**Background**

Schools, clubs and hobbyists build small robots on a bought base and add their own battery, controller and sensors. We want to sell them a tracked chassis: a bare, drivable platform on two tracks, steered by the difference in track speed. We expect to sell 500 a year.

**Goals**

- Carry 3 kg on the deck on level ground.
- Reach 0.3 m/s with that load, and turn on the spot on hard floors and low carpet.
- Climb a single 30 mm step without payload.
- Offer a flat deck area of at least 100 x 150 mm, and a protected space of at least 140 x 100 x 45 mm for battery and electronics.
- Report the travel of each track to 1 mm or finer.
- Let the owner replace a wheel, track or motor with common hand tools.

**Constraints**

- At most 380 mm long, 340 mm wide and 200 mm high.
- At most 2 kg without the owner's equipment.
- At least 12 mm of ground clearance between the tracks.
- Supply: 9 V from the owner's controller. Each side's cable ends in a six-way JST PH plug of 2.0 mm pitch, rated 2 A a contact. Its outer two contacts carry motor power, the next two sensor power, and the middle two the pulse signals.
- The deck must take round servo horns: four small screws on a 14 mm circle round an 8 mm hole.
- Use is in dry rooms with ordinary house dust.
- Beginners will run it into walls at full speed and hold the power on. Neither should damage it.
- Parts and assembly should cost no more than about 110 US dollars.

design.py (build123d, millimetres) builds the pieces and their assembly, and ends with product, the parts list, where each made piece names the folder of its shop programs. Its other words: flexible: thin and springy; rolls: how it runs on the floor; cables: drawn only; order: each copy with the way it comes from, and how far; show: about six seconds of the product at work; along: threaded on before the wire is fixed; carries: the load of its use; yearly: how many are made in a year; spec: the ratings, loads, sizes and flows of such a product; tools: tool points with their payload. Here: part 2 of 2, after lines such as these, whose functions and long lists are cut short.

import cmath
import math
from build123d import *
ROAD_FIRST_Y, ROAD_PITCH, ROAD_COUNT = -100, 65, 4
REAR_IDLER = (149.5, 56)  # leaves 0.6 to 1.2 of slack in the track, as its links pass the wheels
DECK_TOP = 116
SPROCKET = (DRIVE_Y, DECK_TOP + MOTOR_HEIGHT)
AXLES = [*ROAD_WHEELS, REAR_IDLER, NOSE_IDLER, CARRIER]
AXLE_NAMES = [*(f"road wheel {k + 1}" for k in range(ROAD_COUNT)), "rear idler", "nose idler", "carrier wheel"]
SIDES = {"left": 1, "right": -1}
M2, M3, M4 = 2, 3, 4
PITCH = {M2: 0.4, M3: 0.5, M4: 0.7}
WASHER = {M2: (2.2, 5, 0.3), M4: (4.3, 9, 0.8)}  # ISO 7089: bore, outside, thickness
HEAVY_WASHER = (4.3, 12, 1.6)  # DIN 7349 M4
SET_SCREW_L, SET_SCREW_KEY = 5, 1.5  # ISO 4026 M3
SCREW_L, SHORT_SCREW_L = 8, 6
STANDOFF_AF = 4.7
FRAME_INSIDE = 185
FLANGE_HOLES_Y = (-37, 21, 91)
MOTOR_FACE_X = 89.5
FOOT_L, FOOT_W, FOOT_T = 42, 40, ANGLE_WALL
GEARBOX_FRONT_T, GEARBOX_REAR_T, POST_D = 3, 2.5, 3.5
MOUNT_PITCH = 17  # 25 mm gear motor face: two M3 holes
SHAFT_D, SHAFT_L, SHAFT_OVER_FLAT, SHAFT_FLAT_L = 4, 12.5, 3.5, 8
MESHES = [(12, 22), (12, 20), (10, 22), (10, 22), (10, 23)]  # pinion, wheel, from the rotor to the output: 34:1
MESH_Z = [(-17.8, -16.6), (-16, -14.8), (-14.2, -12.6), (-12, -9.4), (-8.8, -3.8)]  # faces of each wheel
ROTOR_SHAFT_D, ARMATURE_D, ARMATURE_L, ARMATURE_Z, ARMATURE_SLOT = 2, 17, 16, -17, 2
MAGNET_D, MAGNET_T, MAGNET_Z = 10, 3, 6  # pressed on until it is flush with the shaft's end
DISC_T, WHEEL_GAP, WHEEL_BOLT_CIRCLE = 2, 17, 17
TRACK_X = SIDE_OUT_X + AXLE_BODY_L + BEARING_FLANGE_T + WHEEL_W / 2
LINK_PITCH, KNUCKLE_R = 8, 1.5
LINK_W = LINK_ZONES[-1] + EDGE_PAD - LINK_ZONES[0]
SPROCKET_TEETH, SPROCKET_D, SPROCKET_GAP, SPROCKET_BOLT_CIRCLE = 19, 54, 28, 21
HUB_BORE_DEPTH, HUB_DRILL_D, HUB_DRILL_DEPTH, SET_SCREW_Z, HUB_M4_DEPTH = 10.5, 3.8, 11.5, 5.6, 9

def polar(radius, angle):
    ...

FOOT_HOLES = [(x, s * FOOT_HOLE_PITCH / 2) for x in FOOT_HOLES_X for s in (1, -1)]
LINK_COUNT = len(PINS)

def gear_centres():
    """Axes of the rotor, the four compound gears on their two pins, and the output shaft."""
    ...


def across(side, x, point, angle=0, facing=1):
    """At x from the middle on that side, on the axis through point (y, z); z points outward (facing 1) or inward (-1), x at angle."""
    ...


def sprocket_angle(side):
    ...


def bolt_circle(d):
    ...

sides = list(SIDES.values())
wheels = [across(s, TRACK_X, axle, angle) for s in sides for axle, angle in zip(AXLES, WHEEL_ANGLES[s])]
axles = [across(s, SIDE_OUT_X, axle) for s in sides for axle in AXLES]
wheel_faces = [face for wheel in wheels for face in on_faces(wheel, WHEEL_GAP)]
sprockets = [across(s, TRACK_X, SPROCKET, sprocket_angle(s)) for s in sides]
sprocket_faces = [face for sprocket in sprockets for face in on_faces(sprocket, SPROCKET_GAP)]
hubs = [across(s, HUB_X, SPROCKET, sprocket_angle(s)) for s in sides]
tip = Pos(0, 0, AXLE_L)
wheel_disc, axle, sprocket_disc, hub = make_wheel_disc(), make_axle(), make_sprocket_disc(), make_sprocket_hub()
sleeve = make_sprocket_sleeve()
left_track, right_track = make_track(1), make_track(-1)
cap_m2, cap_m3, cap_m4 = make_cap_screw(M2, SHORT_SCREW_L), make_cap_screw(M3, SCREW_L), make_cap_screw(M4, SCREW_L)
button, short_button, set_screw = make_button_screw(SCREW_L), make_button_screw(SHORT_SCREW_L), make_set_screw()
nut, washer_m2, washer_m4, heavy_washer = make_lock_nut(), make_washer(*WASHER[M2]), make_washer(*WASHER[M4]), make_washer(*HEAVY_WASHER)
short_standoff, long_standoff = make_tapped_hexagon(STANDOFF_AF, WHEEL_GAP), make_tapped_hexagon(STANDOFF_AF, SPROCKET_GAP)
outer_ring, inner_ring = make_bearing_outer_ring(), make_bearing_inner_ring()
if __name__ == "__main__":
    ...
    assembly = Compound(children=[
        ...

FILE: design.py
        *[place * Pos(SHAFT_OVER_FLAT - SHAFT_D / 2 + SET_SCREW_L, 0, SET_SCREW_Z) * Rot(0, 90, 0) * set_screw for place in hubs],  # Set screw, thread lock
        *[face * Pos(0, 0, -DISC_T) * sprocket_disc for face in sprocket_faces],  # Sprocket disc
        *[place * sleeve for place in sprockets],  # Sprocket sleeve
        *[place * at * Pos(0, 0, -SPROCKET_GAP / 2) * long_standoff for place in sprockets for at in bolt_circle(SPROCKET_BOLT_CIRCLE)],  # Sprocket standoff
        *[face * at * cap_m3 for face in sprocket_faces for at in bolt_circle(SPROCKET_BOLT_CIRCLE)],  # Sprocket screw, thread lock
        *[face * heavy_washer for face in sprocket_faces[1::2]],  # Hub washer
        *[face * Pos(0, 0, HEAVY_WASHER[2]) * cap_m4 for face in sprocket_faces[1::2]],  # Hub screw, thread lock
        *[place * axle for place in axles],  # Axle
        *[across(s, FRAME_INSIDE / 2, REAR_IDLER, facing=-1) * washer_m4 for s in sides],  # Idler washer
        *[across(s, FRAME_INSIDE / 2 - WASHER[M4][2] * (p == REAR_IDLER), p, facing=-1) * cap_m4 for s in sides for p in AXLES],  # Axle screw, thread lock
        *[face * Pos(0, 0, -DISC_T) * wheel_disc for face in wheel_faces],  # Wheel disc
        *[place * at * Pos(0, 0, -WHEEL_GAP / 2) * short_standoff for place in wheels for at in bolt_circle(WHEEL_BOLT_CIRCLE)],  # Wheel standoff
        *[face * at * cap_m3 for face in wheel_faces for at in bolt_circle(WHEEL_BOLT_CIRCLE)],  # Disc screw, thread lock
        *[face * outer_ring for face in wheel_faces],  # Bearing outer ring
        *[face * inner_ring for face in wheel_faces],  # Bearing inner ring
        *[place * tip * washer_m2 for place in axles],  # Retaining washer
        *[place * tip * Pos(0, 0, WASHER[M2][2]) * cap_m2 for place in axles],  # Retaining screw, thread lock
        Pos(TRACK_X, 0, 0) * left_track,  # Left track-1
        Pos(-TRACK_X, 0, 0) * right_track,  # Right track-1
    ])


# ================================================================ product
def copies(piece, group=0, size=1):
    """The names in the given group of that many copies, counted from 0."""
    return [f"{piece}-{group * size + k + 1}" for k in range(size)]


def copy(piece, index):
    return f"{piece}-{index + 1}"


def tapped(d, start, end):
    return {"male": False, "d": d, "pitch": PITCH[d], "from": list(start), "to": list(end)}


def put(names, way=None, travel=20):
    return {"put": names, "from": list(way), "travel": travel} if way else {"put": names}


GEAR_MOTOR = "gear motor 25 mm, 9 V, 150 rpm, 0.29 N m, with 34:1 spur gearbox and rear shaft for an encoder"
MAGNET = f"encoder magnet {MAGNET_D} x {MAGNET_T}, 4 poles, bonded ferrite ring moulded on an acetal hub, to press on a {ROTOR_SHAFT_D} mm shaft"
MAGNET_PARTS = ["Encoder magnet", "Magnet hub"]
BEARING = "flanged ball bearing MF84ZZ, 4 x 8 x 3"
TRACKS = {side: f"{side.capitalize()} track" for side in SIDES}
TRAIN = ["Motor rotor", "First gear", "Second gear", "Third gear", "Fourth gear", "Output shaft"]
ALUMINIUM = {"material": "aluminium 5052-H32", "finish": "aluminium"}
STAINLESS = {"material": "stainless steel 304", "finish": "stainless steel"}
RATED_NM, STALL_NM, FREE_RPM, PAYLOAD_KG = 0.29, 0.93, 150, 3


def standoff(length, grams):
    return {"bought": f"hexagon standoff M3 x {length}, female-female, {STANDOFF_AF} across flats, brass", "material": "brass", "finish": "brass", "grams": grams,
            "threads": [tapped(M3, (0, 0, z), (0, 0, length / 2)) for z in (0, length)]}  # sold tapped 6 or more from each end


def mechanism():
    """Bodies, joins, joints, couples and drives."""
    bodies, joins, joints, couples, drives = {"frame": []}, [], [], [], []

    def hinge(name, members, at):
        bodies[name] = members
        joints.append({"name": name, "type": "hinge", "on": "frame", "moves": name, "at": list(at), "axis": [1, 0, 0]})

    for i, (side, s) in enumerate(SIDES.items()):
        sprocket = f"{side} sprocket"
        names = [f"{side} {piece.lower()}" for piece in TRAIN[:-1]] + [sprocket]
        hinge(sprocket, [*(copy(p, i) for p in ("Output shaft", "Sprocket hub", "Sprocket sleeve", "Set screw, thread lock", "Hub washer", "Hub screw, thread lock")),
                         *copies("Sprocket disc", i, 2), *copies("Sprocket standoff", i, 3), *copies("Sprocket screw, thread lock", i, 6)], (s * TRACK_X, *SPROCKET))
        for k in reversed(range(len(MESHES))):
            y, z = gear_centres()[k]
            hinge(names[k], [copy(TRAIN[k], i)] + [copy(p, i) for p in MAGNET_PARTS] * (k == 0), (s * (MOTOR_FACE_X + MESH_Z[k][0]), SPROCKET[0] + y, SPROCKET[1] + s * z))
            couples.append({"follows": names[k], "drive": names[k + 1], "ratio": -MESHES[k][1] / MESHES[k][0], "between": [copy(TRAIN[k], i), copy(TRAIN[k + 1], i)]})
        drives.append({"joint": sprocket, "by": [copy("Motor can", i), copy("Motor rotor", i)], "rated": RATED_NM, "peak": STALL_NM, "speed": 6 * FREE_RPM, "brake": False})
        joins += [[copy("Encoder socket", i), copy("Encoder board", i), "solder"], [copy("Encoder board", i), copy("Motor end bell", i), "solder"],
                  [copy("Magnet hub", i), copy("Motor rotor", i), "press"], [copy("Encoder cap", i), copy("Encoder board", i), "snap"]]
        for k, (name, axle_at) in enumerate(zip(AXLE_NAMES, AXLES)):
            w = i * len(AXLES) + k
            hinge(f"{side} {name}", [*copies("Wheel disc", w, 2), *copies("Wheel standoff", w, 3), *copies("Disc screw, thread lock", w, 6), *copies("Bearing outer ring", w, 2)], (s * TRACK_X, *axle_at))
            couples.append({"follows": f"{side} {name}", "drive": sprocket, "between": [copy("Wheel disc", 2 * w + k % 2), copy("Sprocket disc", 2 * i + k % 2)], "belt": copy(TRACKS[side], 0)})
            # A light bearing fit: the flange, the axle's shoulder and the retaining washer are what keep each ring in its seat.
            joins += [[ring, disc, "press"] for ring, disc in zip(copies("Bearing outer ring", w, 2), copies("Wheel disc", w, 2))]
    return {"bodies": bodies, "joins": joins, "joints": joints, "couples": couples, "drives": drives}


def assembly_order():
    steps, deck, up, down = [], [put(["Cross plate-2"])], (0, 0, 1), (0, 0, -1)
    for i, (side, s) in enumerate(SIDES.items()):
        out, inward = (s, 0, 0), (-s, 0, 0)
        steps.append({"group": f"{side} encoder", "steps": [put(copies("Encoder board", i)), put(copies("Encoder socket", i), inward)]})
        steps.append({"group": f"{side} motor", "steps": [
            put([copy(p, i) for p in ("Gearbox case", "Motor can", "Motor end bell", *TRAIN)]),
            put([f"@{side} encoder"], inward), put([copy(p, i) for p in MAGNET_PARTS], inward), put(copies("Encoder cap", i), inward)]})
        deck += [put(copies("Motor bracket", i), up), put(copies("Bracket screw, thread lock", i, 4), down), put([f"@{side} motor"], inward, 15), put(copies("Motor screw, thread lock", i, 2), out)]
        screws, discs = copies("Sprocket screw, thread lock", i, 6), copies("Sprocket disc", i, 2)
        steps.append({"group": f"{side} inner disc", "steps": [put(discs[:1]), put(copies("Sprocket standoff", i, 3), out), put(screws[:3], inward)]})
        steps.append({"group": f"{side} sprocket", "steps": [
            put(copies("Sprocket hub", i)), put([f"@{side} inner disc"], out, 40), put(copies("Sprocket sleeve", i), out, 40), put(discs[1:], out),
            put(copies("Hub washer", i), out), put(copies("Hub screw, thread lock", i), out), put(screws[3:], out)]})
        for k, name in enumerate(AXLE_NAMES):
            w = i * len(AXLES) + k
            discs, screws = copies("Wheel disc", w, 2), copies("Disc screw, thread lock", w, 6)
            bearings = [[copy("Bearing outer ring", 2 * w + n), copy("Bearing inner ring", 2 * w + n)] for n in (0, 1)]
            steps.append({"group": f"{side} {name} outer disc", "steps": [put(discs[1:]), put(bearings[1], out)]})
            # The last three screws are tightened with a 4 mm pin through both bearings, which lines them up.
            steps.append({"group": f"{side} {name}", "steps": [
                put(discs[:1]), put(bearings[0], inward), put(copies("Wheel standoff", w, 3), out), put(screws[:3], inward),
                put([f"@{side} {name} outer disc"], out), put(screws[3:], out)]})
    steps += [{"group": "deck", "steps": deck}, put(["Cross plate-1"])]
    for i, s in enumerate(SIDES.values()):
        steps += [put(copies("Side plate", i), (s, 0, 0)), put(copies("Frame screw", 2 * i, 3), (s, 0, 0)), put(copies("Frame nut", 2 * i, 3), (-s, 0, 0))]
    for i, s in enumerate(SIDES.values()):
        steps += [put(copies("Idler washer", i), (-s, 0, 0)), put(copies("Axle screw, thread lock", i, len(AXLES)), (-s, 0, 0)), put(copies("Axle", i, len(AXLES)), (s, 0, 0))]
    steps.append(put(["@deck"], up, 60))
    for i, s in enumerate(SIDES.values()):
        steps += [put(copies("Frame screw", 2 * i + 1, 3), (s, 0, 0)), put(copies("Frame nut", 2 * i + 1, 3), (-s, 0, 0))]
    steps.append(put(copies("End cover", 0, 2), up, 60))
    for i, s in enumerate(SIDES.values()):
        steps += [put(copies("Cover screw", i, 2), (s, 0, 0)), put(copies("Cover nut", i, 2), (-s, 0, 0))]
    for i, (side, s) in enumerate(SIDES.items()):
        out = (s, 0, 0)
        steps += [put([f"@{side} {name}"], out, 30) for name in AXLE_NAMES]
        steps += [put(copies("Retaining washer", i, len(AXLES)), out), put(copies("Retaining screw, thread lock", i, len(AXLES)), out)]
        steps += [put([f"@{side} sprocket"], out), put(copies("Set screw, thread lock", i), (0, *polar(1, sprocket_angle(s))))]  # pushed home, then locked
        steps.append({"put": copies(TRACKS[side]), "in_place": "opened"})  # laid round the wheels and closed with its last pin
    return steps


product = {
    "name": "Aluminium tracked tank chassis (mobile robot base)",
    "yearly": 500,
    "pieces": {
        "Side plate": {"folder": "side_plate", "material": "aluminium 6061-T6", "finish": "aluminium"},  # flat, so it can take the harder temper that the axles' feet need
        "Cross plate": {"folder": "cross_plate", **ALUMINIUM},
        "End cover": {"folder": "end_cover", **ALUMINIUM},
        "Motor bracket": {"folder": "motor_bracket", "material": "aluminium 6061-T6", "finish": "aluminium", "threads": [tapped(M3, (x, y, 0), (x, y, FOOT_T)) for x, y in FOOT_HOLES]},
        "Wheel disc": {"folder": "wheel_disc", **ALUMINIUM},
        "Axle": {"folder": "axle", "material": "stainless steel 303", "finish": "stainless steel"},
        "Sprocket disc": {"folder": "sprocket_disc", **ALUMINIUM},
        "Sprocket hub": {"folder": "sprocket_hub", "material": "aluminium 6061-T6", "finish": "aluminium"},
        "Sprocket sleeve": {"folder": "sprocket_sleeve", "material": "aluminium 6061-T6", "finish": "aluminium"},
        "Encoder board": {"folder": "encoder_board", "material": "FR4", "finish": "green plastic"},
        **{track: {"bought": f"model tank track, {LINK_COUNT} plastic links on steel pins, pitch {LINK_PITCH}, {LINK_W:g} wide, {side} side",
                   "material": "acetal (POM)", "finish": "black plastic", "grams": 140, "flexible": True} for side, track in TRACKS.items()},
        "Gearbox case": {"bought": GEAR_MOTOR, "material": "steel", "finish": "zinc steel", "grams": 27,
                         "threads": [tapped(M3, (0, s * MOUNT_PITCH / 2, 0), (0, s * MOUNT_PITCH / 2, -GEARBOX_FRONT_T)) for s in (1, -1)]},
        "Motor can": {"bought": GEAR_MOTOR, "material": "steel", "finish": "zinc steel", "grams": 31},
        "Motor end bell": {"bought": GEAR_MOTOR, "material": "brass", "finish": "black plastic", "grams": 3},
        "Motor rotor": {"bought": GEAR_MOTOR, "material": "steel", "finish": "copper", "grams": 22},
        **{gear: {"bought": GEAR_MOTOR, "material": "steel", "finish": "steel", "grams": grams} for gear, grams in zip(TRAIN[1:5], (0.8, 0.7, 0.9, 1.8))},
        "Output shaft": {"bought": GEAR_MOTOR, "material": "steel", "finish": "steel", "grams": 3.5},
        "Encoder socket": {"bought": "JST PH socket S6B-PH-K, 6 ways, side entry, 100 V 2 A", "material": "PA6", "finish": "white plastic", "grams": 0.4},  # PA66 with tinned pins
        # Magnet and cap are the motor supplier's own parts for this motor. Only the board is the shop's, because it carries the motor's fuse.
        "Encoder magnet": {"bought": MAGNET, "material": "ferrite", "finish": "dark grey plastic", "grams": 0.65},
        "Magnet hub": {"bought": MAGNET, "material": "acetal (POM)", "finish": "white plastic", "grams": 0.07},
        "Encoder cap": {"bought": "snap-on encoder end cap for 25 mm gear motors, with a slot for a six-way socket", "material": "PP", "finish": "black plastic", "grams": 1.3},
        "Bearing outer ring": {"bought": BEARING, "material": "steel", "finish": "steel", "grams": 0.45},
        "Bearing inner ring": {"bought": BEARING, "material": "steel", "finish": "steel", "grams": 0.2},
        "Wheel standoff": standoff(WHEEL_GAP, 1.9),
        "Sprocket standoff": standoff(SPROCKET_GAP, 3.4),
        "Frame screw": {"bought": f"ISO7380 M3x{SCREW_L}", **STAINLESS},
        "Frame nut": {"bought": "ISO10511 M3", **STAINLESS},
        "Cover screw": {"bought": f"ISO7380 M3x{SCREW_L}", **STAINLESS},
        "Cover nut": {"bought": "ISO10511 M3", **STAINLESS},
        "Bracket screw, thread lock": {"bought": f"ISO7380 M3x{SCREW_L}", **STAINLESS},
        "Motor screw, thread lock": {"bought": f"ISO7380 M3x{SHORT_SCREW_L}", **STAINLESS},
        "Set screw, thread lock": {"bought": f"ISO4026 M3x{SET_SCREW_L}"},
        "Sprocket screw, thread lock": {"bought": f"ISO4762 M3x{SCREW_L}", **STAINLESS},
        "Disc screw, thread lock": {"bought": f"ISO4762 M3x{SCREW_L}", **STAINLESS},
        "Hub screw, thread lock": {"bought": f"ISO4762 M4x{SCREW_L}", **STAINLESS},
        "Hub washer": {"bought": "heavy washer DIN 7349 M4, 4.3 x 12 x 1.6", **STAINLESS},
        "Axle screw, thread lock": {"bought": f"ISO4762 M4x{SCREW_L}", **STAINLESS},
        "Idler washer": {"bought": "ISO7089 M4", **STAINLESS},
        "Retaining screw, thread lock": {"bought": f"ISO4762 M2x{SHORT_SCREW_L}", **STAINLESS},
        "Retaining washer": {"bought": "ISO7089 M2", **STAINLESS},
    },
    **mechanism(),
    "order": assembly_order(),
    "rolls": {"along": [0, -1, 0], "wheels": [[f"{side} road wheel {k + 1}", *copies("Wheel disc", i * len(AXLES) + k, 2)] for i, side in enumerate(SIDES) for k in range(ROAD_COUNT)], "driven_by": "left road wheel 1"},
    "tools": [{"on": "Cross plate-2", "at": [0, FLANGE_HOLES_Y[1], DECK_TOP], "payload_kg": PAYLOAD_KG}],
    "carries": [{"on": ["Cross plate-2"], "newtons": round(9.81 * PAYLOAD_KG)}],
    # The chassis is sold without battery, controller and harness: each motor's six-way socket is its electrical interface.
    # Motor rail: 9 V from the owner's H-bridge, 1.2 A rated and 4.5 A stalled a side; pins 1 and 6, through the encoder board to the brush tabs.
    # The socket is rated 2 A a contact. A resettable fuse on each board (holds 1.5 A, trips by 3 A) passes starts
    # and reversals, and cuts off a held stall in a second or two, but until then the socket carries more than its rating. A 2 A limiter has yet to take the fuse's place. The pack's fuse, switch and protection are the owner's.
    # Sensor rail: 3.3 to 5 V from the owner's controller, 10 mA a side; pins 2 and 5, to the two Hall latches.
    # Encoder signals A and B: pins 3 and 4, pulled up on the board. There is no brake, fan or stop button.
    "cables": [],
    "spec": {"grams": 1780, "volts": 9,
             "loads": [{"joint": f"{side} sprocket", "newton_metres": STALL_NM} for side in SIDES]},
    "show": [{"move": {f"{side} sprocket": angle for side in SIDES}, "seconds": seconds} for angle, seconds in ((720, 2), (-360, 3), (0, 1))],
}
